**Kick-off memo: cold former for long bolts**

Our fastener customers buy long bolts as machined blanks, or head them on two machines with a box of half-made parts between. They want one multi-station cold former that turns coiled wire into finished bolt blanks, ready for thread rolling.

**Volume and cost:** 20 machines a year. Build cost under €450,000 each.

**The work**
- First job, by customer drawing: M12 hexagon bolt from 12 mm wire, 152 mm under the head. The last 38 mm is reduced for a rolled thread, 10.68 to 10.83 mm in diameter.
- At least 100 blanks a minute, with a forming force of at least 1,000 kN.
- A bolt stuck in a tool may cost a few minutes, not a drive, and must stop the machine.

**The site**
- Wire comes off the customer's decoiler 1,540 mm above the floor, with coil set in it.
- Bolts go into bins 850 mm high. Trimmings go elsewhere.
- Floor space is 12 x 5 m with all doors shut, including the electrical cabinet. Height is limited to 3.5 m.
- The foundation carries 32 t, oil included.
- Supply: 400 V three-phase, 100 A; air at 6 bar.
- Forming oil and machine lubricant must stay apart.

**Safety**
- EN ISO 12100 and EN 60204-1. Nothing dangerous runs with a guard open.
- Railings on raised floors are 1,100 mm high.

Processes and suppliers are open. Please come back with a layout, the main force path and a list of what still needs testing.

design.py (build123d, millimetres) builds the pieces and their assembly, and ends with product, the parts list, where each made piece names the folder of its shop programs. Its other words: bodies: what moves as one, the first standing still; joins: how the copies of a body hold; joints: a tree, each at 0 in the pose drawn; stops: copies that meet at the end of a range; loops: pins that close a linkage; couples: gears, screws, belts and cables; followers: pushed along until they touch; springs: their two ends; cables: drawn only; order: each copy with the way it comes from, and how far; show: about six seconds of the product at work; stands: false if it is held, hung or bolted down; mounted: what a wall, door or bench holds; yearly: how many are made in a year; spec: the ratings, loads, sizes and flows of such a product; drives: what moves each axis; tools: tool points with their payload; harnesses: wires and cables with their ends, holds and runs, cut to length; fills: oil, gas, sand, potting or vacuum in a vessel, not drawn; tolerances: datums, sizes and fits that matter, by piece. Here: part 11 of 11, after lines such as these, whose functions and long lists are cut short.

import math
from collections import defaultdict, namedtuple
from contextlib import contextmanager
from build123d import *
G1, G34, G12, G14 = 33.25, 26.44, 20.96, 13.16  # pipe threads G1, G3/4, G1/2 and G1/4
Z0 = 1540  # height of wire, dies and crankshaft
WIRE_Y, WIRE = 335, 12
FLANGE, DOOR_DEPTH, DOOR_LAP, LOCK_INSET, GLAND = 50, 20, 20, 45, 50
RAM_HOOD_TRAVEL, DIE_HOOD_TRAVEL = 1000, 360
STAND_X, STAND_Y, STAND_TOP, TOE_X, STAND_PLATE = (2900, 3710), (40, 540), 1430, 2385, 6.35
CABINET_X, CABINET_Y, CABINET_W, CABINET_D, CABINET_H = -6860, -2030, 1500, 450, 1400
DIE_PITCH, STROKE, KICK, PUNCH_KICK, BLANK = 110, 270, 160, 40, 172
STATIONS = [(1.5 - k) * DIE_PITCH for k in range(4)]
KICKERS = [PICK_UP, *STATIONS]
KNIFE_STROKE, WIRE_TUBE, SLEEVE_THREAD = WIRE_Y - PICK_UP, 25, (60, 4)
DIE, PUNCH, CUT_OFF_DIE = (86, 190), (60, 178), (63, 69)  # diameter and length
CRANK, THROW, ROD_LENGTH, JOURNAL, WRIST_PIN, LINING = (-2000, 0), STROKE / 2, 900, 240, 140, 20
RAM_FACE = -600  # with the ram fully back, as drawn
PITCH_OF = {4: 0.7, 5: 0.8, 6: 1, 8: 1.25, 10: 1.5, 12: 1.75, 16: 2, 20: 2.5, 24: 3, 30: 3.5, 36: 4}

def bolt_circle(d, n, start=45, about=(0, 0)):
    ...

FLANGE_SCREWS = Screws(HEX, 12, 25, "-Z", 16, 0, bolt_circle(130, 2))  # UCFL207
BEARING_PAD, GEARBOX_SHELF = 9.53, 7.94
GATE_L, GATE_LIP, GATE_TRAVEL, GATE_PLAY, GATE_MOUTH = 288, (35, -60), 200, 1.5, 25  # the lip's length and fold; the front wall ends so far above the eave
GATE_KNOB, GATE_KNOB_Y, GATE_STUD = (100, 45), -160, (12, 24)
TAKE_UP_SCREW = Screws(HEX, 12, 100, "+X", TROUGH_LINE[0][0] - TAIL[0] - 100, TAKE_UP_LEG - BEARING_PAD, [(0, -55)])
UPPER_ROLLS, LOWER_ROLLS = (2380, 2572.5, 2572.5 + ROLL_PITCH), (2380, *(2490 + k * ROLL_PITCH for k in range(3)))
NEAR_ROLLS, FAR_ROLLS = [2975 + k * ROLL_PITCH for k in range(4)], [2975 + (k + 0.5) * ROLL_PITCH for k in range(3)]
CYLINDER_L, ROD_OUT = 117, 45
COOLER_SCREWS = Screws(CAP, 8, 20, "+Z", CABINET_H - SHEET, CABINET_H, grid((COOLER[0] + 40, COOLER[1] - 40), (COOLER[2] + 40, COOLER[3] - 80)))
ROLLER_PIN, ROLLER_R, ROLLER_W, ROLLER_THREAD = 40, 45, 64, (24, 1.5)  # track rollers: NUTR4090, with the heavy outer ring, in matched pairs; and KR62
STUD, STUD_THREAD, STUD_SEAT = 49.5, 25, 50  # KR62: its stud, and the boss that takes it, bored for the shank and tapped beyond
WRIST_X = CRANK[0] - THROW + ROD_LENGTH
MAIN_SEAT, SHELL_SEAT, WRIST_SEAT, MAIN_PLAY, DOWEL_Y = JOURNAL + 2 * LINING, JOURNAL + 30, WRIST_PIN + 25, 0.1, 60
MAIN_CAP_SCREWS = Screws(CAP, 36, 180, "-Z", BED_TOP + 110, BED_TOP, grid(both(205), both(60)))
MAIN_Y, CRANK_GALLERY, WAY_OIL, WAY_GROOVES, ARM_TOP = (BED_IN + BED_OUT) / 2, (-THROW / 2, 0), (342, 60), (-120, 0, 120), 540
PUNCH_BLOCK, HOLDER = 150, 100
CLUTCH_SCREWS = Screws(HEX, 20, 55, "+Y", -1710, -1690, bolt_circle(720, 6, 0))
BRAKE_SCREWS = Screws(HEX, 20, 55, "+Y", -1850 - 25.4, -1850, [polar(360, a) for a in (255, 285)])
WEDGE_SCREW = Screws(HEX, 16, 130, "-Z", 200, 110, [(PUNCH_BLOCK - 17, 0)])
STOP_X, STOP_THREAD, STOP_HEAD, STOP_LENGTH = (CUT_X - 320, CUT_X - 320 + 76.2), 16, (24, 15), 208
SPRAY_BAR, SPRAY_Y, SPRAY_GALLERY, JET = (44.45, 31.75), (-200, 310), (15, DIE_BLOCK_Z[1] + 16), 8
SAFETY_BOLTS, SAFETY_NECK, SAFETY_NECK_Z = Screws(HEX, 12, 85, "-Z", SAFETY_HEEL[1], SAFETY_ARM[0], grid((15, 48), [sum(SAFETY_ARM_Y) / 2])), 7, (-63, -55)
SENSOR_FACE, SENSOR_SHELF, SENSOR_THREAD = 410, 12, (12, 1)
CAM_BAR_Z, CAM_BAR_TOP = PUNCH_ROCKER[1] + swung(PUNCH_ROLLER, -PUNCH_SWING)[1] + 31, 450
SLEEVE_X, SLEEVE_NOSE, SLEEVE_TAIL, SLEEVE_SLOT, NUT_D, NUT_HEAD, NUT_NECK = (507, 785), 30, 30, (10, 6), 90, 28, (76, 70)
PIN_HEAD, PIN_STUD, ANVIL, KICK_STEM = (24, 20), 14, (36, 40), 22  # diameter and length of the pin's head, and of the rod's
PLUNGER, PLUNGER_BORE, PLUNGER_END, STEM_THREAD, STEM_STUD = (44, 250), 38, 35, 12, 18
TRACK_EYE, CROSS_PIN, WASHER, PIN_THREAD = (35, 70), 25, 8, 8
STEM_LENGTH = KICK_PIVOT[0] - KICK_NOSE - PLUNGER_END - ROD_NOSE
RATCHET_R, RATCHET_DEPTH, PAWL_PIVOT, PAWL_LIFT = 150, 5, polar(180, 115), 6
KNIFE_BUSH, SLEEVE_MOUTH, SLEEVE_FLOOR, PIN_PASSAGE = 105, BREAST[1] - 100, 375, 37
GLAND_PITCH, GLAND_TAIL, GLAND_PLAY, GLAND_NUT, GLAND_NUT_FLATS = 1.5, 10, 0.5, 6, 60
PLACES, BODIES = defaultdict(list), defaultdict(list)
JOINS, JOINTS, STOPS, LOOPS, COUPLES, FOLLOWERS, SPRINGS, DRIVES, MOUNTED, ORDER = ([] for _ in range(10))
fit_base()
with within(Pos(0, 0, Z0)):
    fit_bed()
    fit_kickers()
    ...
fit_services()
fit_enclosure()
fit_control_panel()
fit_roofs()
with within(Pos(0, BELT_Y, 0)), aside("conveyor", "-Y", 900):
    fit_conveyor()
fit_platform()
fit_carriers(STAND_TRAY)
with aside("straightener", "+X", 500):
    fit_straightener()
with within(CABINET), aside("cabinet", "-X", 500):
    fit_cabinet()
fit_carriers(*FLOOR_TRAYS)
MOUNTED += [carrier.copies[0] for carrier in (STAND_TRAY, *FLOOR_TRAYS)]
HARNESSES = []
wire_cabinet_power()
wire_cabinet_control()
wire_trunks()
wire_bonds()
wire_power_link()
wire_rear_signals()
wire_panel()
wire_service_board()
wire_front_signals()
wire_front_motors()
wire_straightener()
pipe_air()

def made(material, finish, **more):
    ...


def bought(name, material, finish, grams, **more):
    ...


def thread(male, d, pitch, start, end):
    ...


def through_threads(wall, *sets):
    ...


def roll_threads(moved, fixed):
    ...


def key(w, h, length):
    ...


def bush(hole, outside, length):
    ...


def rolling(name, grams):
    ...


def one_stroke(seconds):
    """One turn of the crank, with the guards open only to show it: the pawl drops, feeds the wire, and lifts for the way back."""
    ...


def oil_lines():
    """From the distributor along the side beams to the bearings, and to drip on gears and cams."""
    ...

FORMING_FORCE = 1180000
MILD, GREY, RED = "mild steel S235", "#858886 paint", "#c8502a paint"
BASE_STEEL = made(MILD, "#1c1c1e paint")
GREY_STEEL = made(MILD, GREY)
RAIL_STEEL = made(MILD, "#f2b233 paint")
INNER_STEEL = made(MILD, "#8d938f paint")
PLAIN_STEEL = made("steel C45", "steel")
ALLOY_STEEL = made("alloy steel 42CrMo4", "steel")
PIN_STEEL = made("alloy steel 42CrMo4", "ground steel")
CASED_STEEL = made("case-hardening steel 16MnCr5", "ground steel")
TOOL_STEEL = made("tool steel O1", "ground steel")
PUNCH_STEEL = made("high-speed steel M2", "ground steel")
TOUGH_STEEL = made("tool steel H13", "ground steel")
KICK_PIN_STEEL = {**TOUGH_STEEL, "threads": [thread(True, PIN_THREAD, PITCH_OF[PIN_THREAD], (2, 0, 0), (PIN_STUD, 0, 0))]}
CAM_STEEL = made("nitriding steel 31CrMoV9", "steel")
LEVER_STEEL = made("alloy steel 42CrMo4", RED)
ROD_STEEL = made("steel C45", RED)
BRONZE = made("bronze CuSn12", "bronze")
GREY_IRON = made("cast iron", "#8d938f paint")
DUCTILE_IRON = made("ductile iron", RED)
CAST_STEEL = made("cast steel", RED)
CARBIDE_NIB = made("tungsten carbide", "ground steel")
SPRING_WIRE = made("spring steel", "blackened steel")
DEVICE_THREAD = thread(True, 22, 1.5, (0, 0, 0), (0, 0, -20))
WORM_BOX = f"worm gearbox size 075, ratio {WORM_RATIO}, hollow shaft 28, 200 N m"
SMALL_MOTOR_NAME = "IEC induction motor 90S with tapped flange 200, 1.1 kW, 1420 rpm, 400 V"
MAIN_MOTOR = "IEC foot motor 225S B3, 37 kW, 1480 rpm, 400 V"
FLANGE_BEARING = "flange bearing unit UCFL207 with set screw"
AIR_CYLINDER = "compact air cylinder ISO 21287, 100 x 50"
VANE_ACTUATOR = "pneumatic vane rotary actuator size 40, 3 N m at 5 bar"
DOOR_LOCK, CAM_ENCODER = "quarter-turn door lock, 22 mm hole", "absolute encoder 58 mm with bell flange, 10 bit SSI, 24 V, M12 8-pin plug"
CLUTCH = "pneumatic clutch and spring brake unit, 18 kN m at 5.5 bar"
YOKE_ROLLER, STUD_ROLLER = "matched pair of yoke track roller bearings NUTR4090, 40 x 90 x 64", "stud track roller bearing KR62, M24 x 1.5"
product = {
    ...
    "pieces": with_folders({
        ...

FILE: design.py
        "Top deck": GREY_STEEL,
        "Landing deck": GREY_STEEL,
        "Tread": GREY_STEEL,
        "Deck leg": GREY_STEEL,
        "First leg": GREY_STEEL,
        "Second leg": GREY_STEEL,
        "Third leg": GREY_STEEL,
        "Fourth leg": GREY_STEEL,
        "Long tie": GREY_STEEL,
        "Stair tie": GREY_STEEL,
        "Stringer": GREY_STEEL,
        "Deck gusset": GREY_STEEL,
        "Stair rail": RAIL_STEEL,
        "Landing rail": RAIL_STEEL,

        "End rail": RAIL_STEEL,
        "Rail post": RAIL_STEEL,
        "Upper stair post": RAIL_STEEL,
        "Lower stair post": RAIL_STEEL,
        "Deck knee rail": RAIL_STEEL,
        "Stair knee rail": RAIL_STEEL,
        "Landing knee rail": RAIL_STEEL,
        "Worm box": bought(WORM_BOX, "aluminium", "#9a9e9b paint", 5400),
        "Worm box output": bought(WORM_BOX, "cast iron and bronze", "steel", 1200),
        "Worm box worm": bought(WORM_BOX, "case-hardening steel", "steel", 1080),
        "Small motor": bought(SMALL_MOTOR_NAME, "aluminium", "#7b7f7d paint", 11400, threads=[thread(False, 10, 1.5, (*p, 0), (*p, -11)) for p in bolt_circle(165, 4)]),
        "Small motor shaft": bought(SMALL_MOTOR_NAME, "steel C45", "steel", 1125),
        "Flange bearing": bought(FLANGE_BEARING, "cast iron", GREY, 1284),
        "Flange bearing insert": bought(FLANGE_BEARING, "bearing steel 100Cr6", "steel", 216, threads=[thread(False, 8, 1.25, (0, 23, 39), (0, 17.5, 39))]),
        "End washer": PLAIN_STEEL,
        "Key 8x7x50": key(8, 7, 50),
        "Key 10x8x32": key(10, 8, 32),
        "Trough side": GREY_STEEL,
        "Trough floor": GREY_STEEL,
        "Trough cover": GREY_STEEL,
        "Belt track": GREY_STEEL,
        "Hold down track": GREY_STEEL,
        "Bearing pad": GREY_STEEL,
        "Take up plate": {**GREY_STEEL, "threads": through_threads(BEARING_PAD, TAKE_UP_SCREW, FLANGE_SCREWS)},
        "Steel belt": bought("hinged steel belt on two roller chains, pitch 38.1, 305 wide, with cleats", "steel", "blackened steel", 62000),
        "Belt wheel": PLAIN_STEEL,
        "Head shaft": PLAIN_STEEL,
        "Tail shaft": PLAIN_STEEL,
        "Gearbox shelf": GREY_STEEL,
        "Drip tray": GREY_STEEL,
        "Conveyor post": GREY_STEEL,
        "Conveyor bar": GREY_STEEL,
        "Hopper": GREY_STEEL,
        "Hopper slide": GREY_STEEL,
        "Hopper gate": GREY_STEEL,
        "Gate rail": GREY_STEEL,
        "Gate bar": GREY_STEEL,
        "Gate knob": bought("lobed clamping knob 100 with steel stud M12 x 24", "PA6", "black plastic", 260,
                            threads=[thread(True, GATE_STUD[0], PITCH_OF[GATE_STUD[0]], (0, 0, 0), (0, 0, -GATE_STUD[1]))]),
        "Conveyor switch": bought("enclosed motor starter with start and stop buttons, 400 V 4 A", "ABS", "#eeeee6 plastic", 700),
        "Stand foot": GREY_STEEL,
        "Stand near side": GREY_STEEL,
        "Stand far side": GREY_STEEL,
        "Stand end": GREY_STEEL,
        "Stand toe": GREY_STEEL,
        "Anchor pocket": GREY_STEEL,
        "Stand lid": GREY_STEEL,
        "Stand door": GREY_STEEL,
        "Upright roll plate": {**GREY_STEEL, "threads": roll_threads(UPPER_ROLLS, LOWER_ROLLS)},
        "Flat roll plate": {**GREY_STEEL, "threads": roll_threads([-x for x in NEAR_ROLLS], [-x for x in FAR_ROLLS])},
        "Roll plate riser": GREY_STEEL,
        "Roll slide": PLAIN_STEEL,
        "Roll spacer": made("steel C45", "blackened steel"),
        "Straightening roll": TOOL_STEEL,
        "Roll bearing outer": {"bought": "BEARING 6204"},
        "Roll bearing inner": {"bought": "BEARING 6204"},
        "Entry guide": GREY_STEEL,
        "Starter bracket": GREY_STEEL,
        "Starter shaft": PLAIN_STEEL,
        "Starter roll": TOOL_STEEL,
        "Clamp guide": made("steel C45", GREY),
        "Clamp slide": PLAIN_STEEL,
        "Air cylinder": bought(AIR_CYLINDER, "aluminium", "aluminium", 2440),
        "Air cylinder rod": bought(AIR_CYLINDER, "stainless steel", "stainless steel", 420, threads=[thread(True, 20, 1.5, (0, 0, ROD_OUT), (0, 0, ROD_OUT + 26))]),
        "Stop station": bought("enclosure for one 22 mm device, 68 x 68 x 53", "PC", "#ecd98a plastic", 140, threads=[thread(False, 22, 1.5, (0, 0, 53), (0, 0, 45))]),
        "Starter switch": bought("enclosed reversing switch with gland and four through terminals, 400 V 10 A", "ABS", "#e8a050 plastic", 450),
        "Cabinet shell": made(MILD, "#747877 paint"),
        "Cabinet front": made(MILD, "#747877 paint"),
        "Cabinet door": made(MILD, "#747877 paint"),
        "Switch door": made(MILD, "#747877 paint"),
        "Main switch handle": bought("lockable door handle for a moulded-case breaker, 22 mm hole", "PA6", "black plastic", 150, threads=[DEVICE_THREAD]),
        "Cabinet cooler": bought("roof-mounted cabinet cooler 1500 W, 400 V", "steel", GREY, 42000, threads=[thread(False, 8, 1.25, (*p, CABINET_H), (*p, CABINET_H + 20)) for p in COOLER_SCREWS.at]),
        "Mounting plate": made("galvanised steel DX51D", "zinc steel"),
        "Inverter": bought("frequency inverter 37 kW, 400 V, 75 A, 230 x 600 x 270", "aluminium and PC-ABS V0", "dark grey plastic", 28000),
        "Main breaker": bought("moulded-case breaker 3-pole 125 A 25 kA, set to 100 A, with twin lugs, rotary drive and 8 mm door shaft", "BMC", "dark grey plastic", 1600),
        "Din rail": bought("top-hat rail 35 x 7.5, 800 long", "steel", "zinc steel", 270),
        "Wiring duct": bought("slotted wiring duct 60 x 60 with tie bridges and cover, 800 long", "PVC", "grey plastic", 320),
        "Controller": bought("PLC CPU, 14 in, 10 out, SSI and two RS-485 ports, with two safety relay modules of 2 in, 3 out, 24 V, rail clip", "PC-ABS V0", "dark grey plastic", 800),
        "Power supply": bought("DIN rail power supply, 400 V three-phase to 24 V 20 A, six electronically fused outputs, rail clip", "aluminium", "aluminium", 1200),
        "Contactor": bought("DIN rail contactor 9 A, coil 24 V, rail clip", "PA6-GF30 V0", "light grey plastic", 320),
        "Motor breaker": bought("DIN rail circuit breaker 3-pole 6 A with plug-on busbar link 100 A, rail clip", "PA6-GF30 V0", "white plastic", 440),
        "Terminal row": bought("row of 40 DIN rail terminals 4 mm2 with earth terminals, rail clip", "PA6", "grey plastic", 400),
        "Yoke roller": bought(YOKE_ROLLER, "bearing steel 100Cr6", "ground steel", 1360),
        "Yoke roller core": bought(YOKE_ROLLER, "bearing steel 100Cr6", "ground steel", 900),
        "Stud roller": bought(STUD_ROLLER, "bearing steel 100Cr6", "ground steel", 400),
        "Stud roller stud": bought(STUD_ROLLER, "bearing steel 100Cr6", "ground steel", 400, threads=[thread(True, *ROLLER_THREAD, (0, 0, STUD_THREAD - STUD), (0, 0, -STUD))]),
        "Bush 30x25": bush(30, 36, 25),
        "Bush 40x30": bush(40, 50, 30),
        "Bush 50x50": bush(50, 60, 50),
        "Bush 60x60": bush(60, 70, 60),
        "Bush 70x50": bush(70, 85, 50),
        "Bush 90x100": bush(90, 105, 100),
        "Bush 120x150": bush(120, 140, 150),
        "Key 14x9x40": key(14, 9, 40),
        "Key 18x11x50": key(18, 11, 50),
        "Key 22x14x90": key(22, 14, 90),
        "Key 28x16x90": key(28, 16, 90),
        "Key 36x20x180": key(36, 20, 180),
        "Key 45x25x200": key(45, 25, 200),
        "Crankshaft": ALLOY_STEEL,
        "Main bush": BRONZE,
        "Main cap": DUCTILE_IRON,
        "Connecting rod": CAST_STEEL,
        "Rod cap": CAST_STEEL,
        "Rod shell": BRONZE,
        "Dowel pin": {"bought": "ISO2338 12x24"},
        "Wrist bush": BRONZE,
        "Wrist pin": PIN_STEEL,
        "Ram": DUCTILE_IRON,
        "Slide plate": TOOL_STEEL,
        "Way liner": BRONZE,
        "Gib": BRONZE,
        "Way wiper": made("rubber NBR", "black rubber"),
        "Guide cap": DUCTILE_IRON,
        "Cap liner": made("PTFE slideway liner", "#3f6f5f plastic"),
        "Main gear": made("cast steel", "steel"),
        "Pinion": ALLOY_STEEL,
        "Pinion shaft": ALLOY_STEEL,
        "Bearing 22228 outer": rolling("spherical roller bearing 22228-2CS sealed, 140 x 250 x 68", 5600),
        "Bearing 22228 inner": rolling("spherical roller bearing 22228-2CS sealed, 140 x 250 x 68", 8400),
        "Bearing 6224 outer": rolling("deep groove ball bearing 6224 2RS C3, 120 x 215 x 40", 2700),
        "Bearing 6224 inner": rolling("deep groove ball bearing 6224 2RS C3, 120 x 215 x 40", 2500),
        "Bearing retainer": PLAIN_STEEL,
        "Shaft pedestal": GREY_IRON,
        "Pedestal pad": BASE_STEEL,
        "Flywheel": GREY_IRON,
        "Flywheel spacer": PLAIN_STEEL,
        "Clutch hub": bought(CLUTCH, "cast iron", "dark grey paint", 235000),
        "Clutch plate": bought(CLUTCH, "steel and friction lining", "blackened steel", 32000,
                               threads=[thread(False, 20, 2.5, (x, CLUTCH_SCREWS.seat, z), (x, CLUTCH_SCREWS.face, z)) for x, z in BRAKE_SCREWS.at]),
        "Brake stand": INNER_STEEL,
        "Rotary union": bought("rotary air union G3/4, 10 bar", "aluminium", "aluminium", 700),
        "Rotary union rotor": bought("rotary air union G3/4, 10 bar", "steel", "steel", 300, threads=[thread(True, G34, 1.814, (0, 0, 0), (0, 0, -16))]),
        "Main motor": bought(MAIN_MOTOR, "cast iron", "#3d5a78 paint", 205900),
        "Main motor shaft": bought(MAIN_MOTOR, "steel C45", "steel", 84100),
        "Motor pulley": made("cast iron", "blackened steel"),
        "Drive belt": bought("banded V-belt 5 x SPB 5000", "rubber", "black rubber", 6500, flexible=True),
        "Motor stand": INNER_STEEL,
        "Motor plate": INNER_STEEL,
        "Jack bar": INNER_STEEL,
        "Die block": ALLOY_STEEL,
        "Backing plate": TOOL_STEEL,
        "Spray bar": made("aluminium 6061-T6", "aluminium"),
        "Die case": made("tool steel H13", "ground steel"),
        "Heading insert A": CARBIDE_NIB,
        "Heading insert B": CARBIDE_NIB,
        "Heading insert C": CARBIDE_NIB,
        "Reducing insert": CARBIDE_NIB,
        "Cut off die": made("tool steel H13", "ground steel"),
        "Shear insert": CARBIDE_NIB,
        "Wire tube": PLAIN_STEEL,
        "Stop bracket": made("steel C45", RED, threads=[thread(False, STOP_THREAD, PITCH_OF[STOP_THREAD], (STOP_X[0], WIRE_Y, 0), (STOP_X[1], WIRE_Y, 0))]),
        "Wire stop": made("tool steel O1", "ground steel", threads=[thread(True, STOP_THREAD, PITCH_OF[STOP_THREAD], (-STOP_LENGTH, 0, 0), (-20, 0, 0))]),
        "Nut M12": {"bought": "ISO4032 M12"},
        "Nut M16": {"bought": "ISO4032 M16"},
        "Punch block": ALLOY_STEEL,
        "Punch wedge": {**TOOL_STEEL, "threads": [thread(False, 16, 2, (*WEDGE_SCREW.at[0], WEDGE_SCREW.face), (*WEDGE_SCREW.at[0], WEDGE_SCREW.face - 60))]},
        "Punch holder": LEVER_STEEL,
        "Coning punch": PUNCH_STEEL,
        "Heading punch": PUNCH_STEEL,
        "Trimming punch": PUNCH_STEEL,
        "Coning pin": TOUGH_STEEL,
        "Punch pin": TOUGH_STEEL,
        "Punch pin spring": SPRING_WIRE,
        "Punch rocker": {**LEVER_STEEL, "threads": through_threads(23, SAFETY_BOLTS)},
        "Punch rocker pin": PIN_STEEL,
        "Safety arm": PLAIN_STEEL,
        "Safety bolt": {**PLAIN_STEEL, "threads": [thread(True, SAFETY_BOLTS.d, PITCH_OF[SAFETY_BOLTS.d], (0, 0, -SAFETY_BOLTS.length), (0, 0, 22 - SAFETY_BOLTS.length))]},
        "Punch cam bar": CAM_STEEL,
        "Punch lever": CAST_STEEL,
        "Punch lever bearing": ROD_STEEL,
        "Punch cam": CAM_STEEL,
        "Bolt sensor": bought("diffuse laser sensor M12 x 1 with lock nut, range set from 2 to 700, 24 V, M12 plug", "brass", "nickel", 45, threads=[thread(True, *SENSOR_THREAD, (0, 0, 0), (0, 0, SENSOR_FACE - CAM_BAR_TOP))]),
        "Pusher pin": KICK_PIN_STEEL,
        "Reducing kick pin": KICK_PIN_STEEL,
        "Kick rod": {**PIN_STEEL, "threads": [thread(False, PIN_THREAD, PITCH_OF[PIN_THREAD], (-ANVIL[1], 0, 0), (PIN_STUD + 3 - ANVIL[1], 0, 0)),
                                              thread(True, STEM_THREAD, PITCH_OF[STEM_THREAD], (STEM_LENGTH + 3, 0, 0), (STEM_LENGTH + STEM_STUD, 0, 0))]},
        "Kick sleeve": made("alloy steel 42CrMo4", "blackened steel", threads=[thread(True, *SLEEVE_THREAD, (0, 0, 0), (SLEEVE_X[1] - SLEEVE_X[0] - SLEEVE_TAIL, 0, 0))]),
        "Kick plunger": {**PIN_STEEL, "threads": [thread(False, STEM_THREAD, PITCH_OF[STEM_THREAD], (-PLUNGER_END, 0, 0), (0, 0, 0))]},
        "Sleeve nut": made("steel C45", "blackened steel", threads=[thread(False, *SLEEVE_THREAD, (-NUT_NECK[1], 0, 0), (NUT_HEAD, 0, 0))]),
        "Kick spring": SPRING_WIRE,
        "Pin support": TOUGH_STEEL,
        "Support spring": SPRING_WIRE,
        "Kick lever": LEVER_STEEL,
        "Kick striker": ALLOY_STEEL,
        "Roller pin": PIN_STEEL,
        "Kick lever shaft": PIN_STEEL,
        "Kick track": CAM_STEEL,
        "Trimming track": CAM_STEEL,
        "Pusher track": CAM_STEEL,
        "Track carrier": CAST_STEEL,
        "Track pin": PIN_STEEL,
        "Cross pin": bought("hardened dowel pin ISO 8734 25 x 180", "bearing steel 100Cr6", "ground steel", 690),
        "Rocker shaft": ALLOY_STEEL,
        "Rocker arm": CAST_STEEL,
        "Kick crank pin": PIN_STEEL,
        "Kick drive rod": ROD_STEEL,
        "Big mitre": CASED_STEEL,
        "Small mitre": CASED_STEEL,
        "Side shaft": ALLOY_STEEL,
        "Shaft bracket": made("ductile iron", RED),
        "Cut off cam": CAM_STEEL,
        "Return cam": CAM_STEEL,
        "Knife rod": PIN_STEEL,
        "Knife": made("tool steel H13", "ground steel"),
        "Knife yoke": PLAIN_STEEL,
        "Yoke block": BRONZE,
        "Pin sleeve": PIN_STEEL,
        "Pin washer": PLAIN_STEEL,
        "Cam box": GREY_IRON,
        "Cam box lid": GREY_IRON,
        "Camshaft bearing": made("steel C45", RED),
        "Upright shaft": ALLOY_STEEL,
        "Carry cam": CAM_STEEL,
        "Transfer lever": CAST_STEEL,
        "Transfer lever pin": PIN_STEEL,
        "Transfer link": made("bronze CuAl10", "bronze"),
        "Link screw": bought("shoulder screw ISO 7379 25 x 25, M20", "alloy steel", "blackened steel", 290, threads=[thread(True, 20, 2.5, (0, 0, 0), (0, 0, -27))]),
        "Transfer stand": GREY_IRON,
        "Swing bar": ROD_STEEL,
        "Bar pin": PIN_STEEL,
        "Transfer head": made("steel C45", "steel"),
        "Gripper body": made("aluminium 7075-T6", "aluminium"),
        "Finger rack": CASED_STEEL,
        "Rod o ring": bought("O-ring 26 x 3 NBR 70", "rubber NBR", "black rubber", 0.8),
        "Piston o ring": bought("O-ring 40 x 3 NBR 70", "rubber NBR", "black rubber", 1.2),
        "Grip spring": SPRING_WIRE,
        "Finger": TOOL_STEEL,
        "Finger spindle": PIN_STEEL,
        "Finger rocker": CAST_STEEL,
        "Rocker shoe": TOOL_STEEL,
        "Finger rocker shaft": PIN_STEEL,
        "Finger camshaft": ALLOY_STEEL,
        "Finger cam": CAM_STEEL,
        "Feed crank": PLAIN_STEEL,
        "Feed t nut": bought("T-slot nut DIN 508 M24 x 28", "steel C45", "blackened steel", 300, threads=[thread(False, 24, 3, (0, 0, -1), (0, 0, -36))]),
        "Feed rod": ROD_STEEL,
        "Feed link": ROD_STEEL,
        "Feed lever": made("steel C45", RED),
        "Idler shaft": ALLOY_STEEL,
        "Idler pedestal": GREY_IRON,
        "Feed box": GREY_IRON,
        "Feed yoke": GREY_IRON,
        "Feed bridge": made(MILD, RED),
        "Feed shaft": ALLOY_STEEL,
        "Feed roll": TOOL_STEEL,
        "Roll gear": PLAIN_STEEL,
        "Centre gear": PLAIN_STEEL,
        "Ratchet shaft": ALLOY_STEEL,
        "Ratchet wheel": TOOL_STEEL,
        "Ratchet arm": made("steel C45", "blackened steel"),
        "Pawl": TOOL_STEEL,
        "Pawl spindle": PIN_STEEL,
        "Pawl actuator": bought(VANE_ACTUATOR, "aluminium", "aluminium", 330),
        "Pawl actuator shaft": bought(VANE_ACTUATOR, "steel C45", "steel", 50),
        "Bed": made("ductile iron", "#8d938f paint", threads=[thread(False, *SLEEVE_THREAD, (SLEEVE_FLOOR + 15, y, 0), (SLEEVE_MOUTH, y, 0)) for y in KICKERS]),
        "Sole bar": BASE_STEEL,
        "Part chute": made(MILD, "#5d7f80 paint"),
        "Inner deck": INNER_STEEL,
        "Deck guard": INNER_STEEL,
        "Scrap chute": INNER_STEEL,
        "Scrap bin": INNER_STEEL,
        "Chute bearer": INNER_STEEL,
        "Chute panel": GREY_STEEL,
        "Coolant pump": bought("forming oil immersion pump 100 L/min, G3/4 outlet, 370 W, 400 V", "cast iron and aluminium", "grey paint", 12000),
        "Oil pump": bought("tank-top gear pump unit with filter and relief valve, 6 L/min, 5 bar, 370 W, 400 V", "cast iron and aluminium", "#3d5a78 paint", 14000),
        "Oil filter": bought("in-line oil filter G3/4, 10 micron, 40 l/min, with clogging indicator", "aluminium", "black paint", 2400),
        "Oil distributor": bought("progressive oil distributor, 24 outlets, 6 L/min, with pressure switch 24 V, M12 plug", "steel", "zinc steel", 13000),
        "Tube fitting": bought("compression fitting ISO 8434-1, male G1/4, tube 6", "steel", "zinc steel", 40, threads=[thread(True, G14, 1.337, (0, 0, 0), (0, 0, -12))]),
        "Air receiver": bought("air receiver 40 L, 11 bar, with relief valve, gauge and drain", "steel", "#3d5a78 paint", 19000),
        "Door lock": bought(DOOR_LOCK, "zinc", "black paint", 45, threads=[DEVICE_THREAD]),
        "Lock spindle": bought(DOOR_LOCK, "zinc", "zinc steel", 22, threads=[thread(False, 5, 0.8, (0, 0, -24), (0, 0, -16))]),
        "Lock tongue": bought("tongue for a quarter-turn lock, grip 26", "steel", "zinc steel", 28),
        "Door magnet": bought("door holding magnet with safety interlock for series wiring, 400 N, 24 V 4 W, M12 8-pin plug", "steel and PA6", "red plastic", 420),
        "Hood switch": bought("inductive safety interlock switch for series wiring, range 10, 24 V, 8-core lead that leaves to either side", "PBT-GF30", "yellow plastic", 110),
        "Switch tab": GREY_STEEL,
        "Service board": INNER_STEEL,
        "Terminal box": bought("terminal box 300 x 300 x 120, IP65, with screwed lid, 55 multi-level spring terminals and glands", "steel", "light grey paint", 6200),
        "Work lamp": bought("LED machine lamp 360 long, IP67, 24 V 12 W, M12 plug", "aluminium and glass", "aluminium", 520),
        "Air service unit": bought("air filter, regulator and lubricator G1/2 with shut-off, hose tail and pressure switch, 10 bar, M12 plug", "aluminium", "aluminium", 1500, threads=[thread(False, G12, 1.814, (-60, 0, 45), (-46, 0, 45))]),
        "Clutch valve": bought("monitored twin press safety valve 3/2, G3/4 with hose tails, 24 V 2 x 11 W, M12 plugs", "aluminium", "black paint", 3200),
        "Valve terminal": bought("valve terminal, five 5/2 solenoid valves with regulators and push-in fittings, 24 V, M12 8-pin plug", "aluminium", "aluminium", 1900),
        "Cable gland": bought("brass gland M50 x 1.5 with EMC spring, for cable or conduit 27 to 35", "brass", "nickel", 330, threads=[thread(True, GLAND, GLAND_PITCH, (0, 0, 0), (0, 0, -GLAND_TAIL))]),
        "Gland nut": bought("brass lock nut M50 x 1.5", "brass", "nickel", 58, threads=[thread(False, GLAND, GLAND_PITCH, (0, 0, 0), (0, 0, GLAND_NUT))]),
        "Tank valve": bought("drain cock G1 with lever", "brass", "nickel", 620, threads=[thread(True, G1, 2.309, (0, 0, 0), (0, 0, -14))]),
        "Encoder": bought(CAM_ENCODER, "aluminium", "black paint", 420),
        "Encoder shaft": bought(CAM_ENCODER, "stainless steel", "stainless steel", 30),
        "Feed brake": made("phenolic laminate", "#6b4226 plastic"),
        "Button screw M5x10": {"bought": "ISO7380 M5x10"},
        "Cap screw M5x35": {"bought": "ISO4762 M5x35"},
        "Cap screw M8x20": {"bought": "ISO4762 M8x20"},
        "Cap screw M8x130": {"bought": "ISO4762 M8x130"},
        "Cap screw M10x25": {"bought": "ISO4762 M10x25"},
        "Cap screw M12x60": {"bought": "ISO4762 M12x60"},
        "Cap screw M16x60": {"bought": "ISO4762 M16x60"},
        "Cap screw M20x70": {"bought": "ISO4762 M20x70"},
        "Cap screw M20x160": {"bought": "ISO4762 M20x160"},
        "Cap screw M36x180": {"bought": "ISO4762 M36x180"},
        "Hex bolt M12x25": {"bought": "ISO4017 M12x25"},
        "Hex bolt M12x100": {"bought": "ISO4017 M12x100"},
        "Hex bolt M16x130": {"bought": "ISO4017 M16x130"},
        "Hex bolt M20x55": {"bought": "ISO4017 M20x55"},
        "Hex bolt M24x80": {"bought": "ISO4017 M24x80"},
        "Set screw M8x8": {"bought": "ISO4026 M8x8"},
        "Set screw M12x20": {"bought": "ISO4026 M12x20"},
        "Set screw M16x50": {"bought": "ISO4026 M16x50"},
        "Cable tray": INNER_STEEL,
        "Lacing bar": INNER_STEEL,
    }),
    "bodies": dict(BODIES),
    "joins": JOINS,
    "joints": JOINTS,
    "stops": STOPS,
    "loops": LOOPS,
    "couples": COUPLES,
    "followers": FOLLOWERS,
    "springs": SPRINGS,
    "drives": DRIVES,
    "tools": [{"on": "Punch block-1", "at": [RAM_FACE + PUNCH_BLOCK + PUNCH[1], 0, Z0], "payload_kg": 20}],
    # Supplies: 400 V three-phase, 100 A (78 A drawn), through the mains gland and the main breaker Q0; 24 V, 20 A from the power supply; air at 5 bar through the service unit and receiver.
    # Q0 feeds the inverter and main motor (67 A), and the breakers' busbar. Q1 and Q2: power supply, cabinet cooler. Q3 to Q6 with K1 to K4: oil pump, coolant pump, conveyor, starter roll.
    # 24 V channels: F1 logic, F2 clutch and contactors (4 A), F3 valves and door magnets, F4 sensors, F5 control panel, F6 lamps; 2 A each, for the thinnest core and the M12 plugs.
    # Any open guard or stop, or a broken safety bolt or breaking screw, dumps the clutch, and the brake sets. An open guard or a stop also cuts the main motor's torque.
    # Earth: the studs on the mounting plate, both cabinet doors, the base, the bed, and a core in each power cable.
    "harnesses": [harness.entry() for harness in HARNESSES],
    # Lubricant: tank, oil pump, filter, distributor, bearings, ways, gears and cams; back through the deck into the base outside the bulkheads, and on into the tank.
    # Forming oil: the base within the bulkheads, coolant pump, spray bar; back through the chute's screen.
    "cables": oil_lines(),
    "fills": [{"in": "Tank shell-1", "of": "mineral oil", "litres": 165}, {"in": "Base floor-1", "of": "mineral oil", "litres": 1930}],  # in the base: 1370 of lubricant, 560 of forming oil
    "stands": False,
    "mounted": MOUNTED,
    "order": ORDER,
    "tolerances": {"together": [["Shaft pedestal", "Pedestal pad"]]},  # their dowel holes are reamed through both, once the bearings lie in line
    "show": [{"move": {"ram hood": RAM_HOOD_TRAVEL, "die hood": DIE_HOOD_TRAVEL, "near left door": 100, "near right door": 100, "pawl": PAWL_LIFT,
                       "hopper gate": GATE_TRAVEL}, "seconds": 1.5}, *one_stroke(3.6)],
    "spec": {"grams": 26000000,  # without oil
             "size": [STAND_X[1] - CABINET_X, 4185, 3135],  # with cabinet, straightener, platform and beacon
             "volts": 400, "watts": 40000,
             "mates": [["Air service unit-1", "G1/2 port"], ["Base front wall-1", "G1 port"]],
             "flows": [{"of": "oil", "bar": 1, "in": [SPRAY_GALLERY[0], SPRAY_Y[1] - 5, Z0 + SPRAY_GALLERY[1]], "out": [5, STATIONS[-1], Z0 + SPRAY_GALLERY[1] - 6], "bore": 6},
                       {"of": "oil", "bar": 5, "in": [CRANK[0], -MAIN_Y, Z0 + MAIN_CAP_SCREWS.seat + 20], "out": [WRIST_X - WRIST_SEAT / 2, 0, Z0], "bore": 2}],
             "work": [{"drive": "crank", "by": "motor", "out": out, "travel": travel} for out, travel in (("ram", STROKE), ("knife", KNIFE_STROKE), ("kick rod 1", KICK))],
             "loads": [{"on": "Punch block-1", "newtons": FORMING_FORCE, "way": [-1, 0, 0]}, {"on": "Backing plate-1", "newtons": FORMING_FORCE, "way": [1, 0, 0]}]},
}
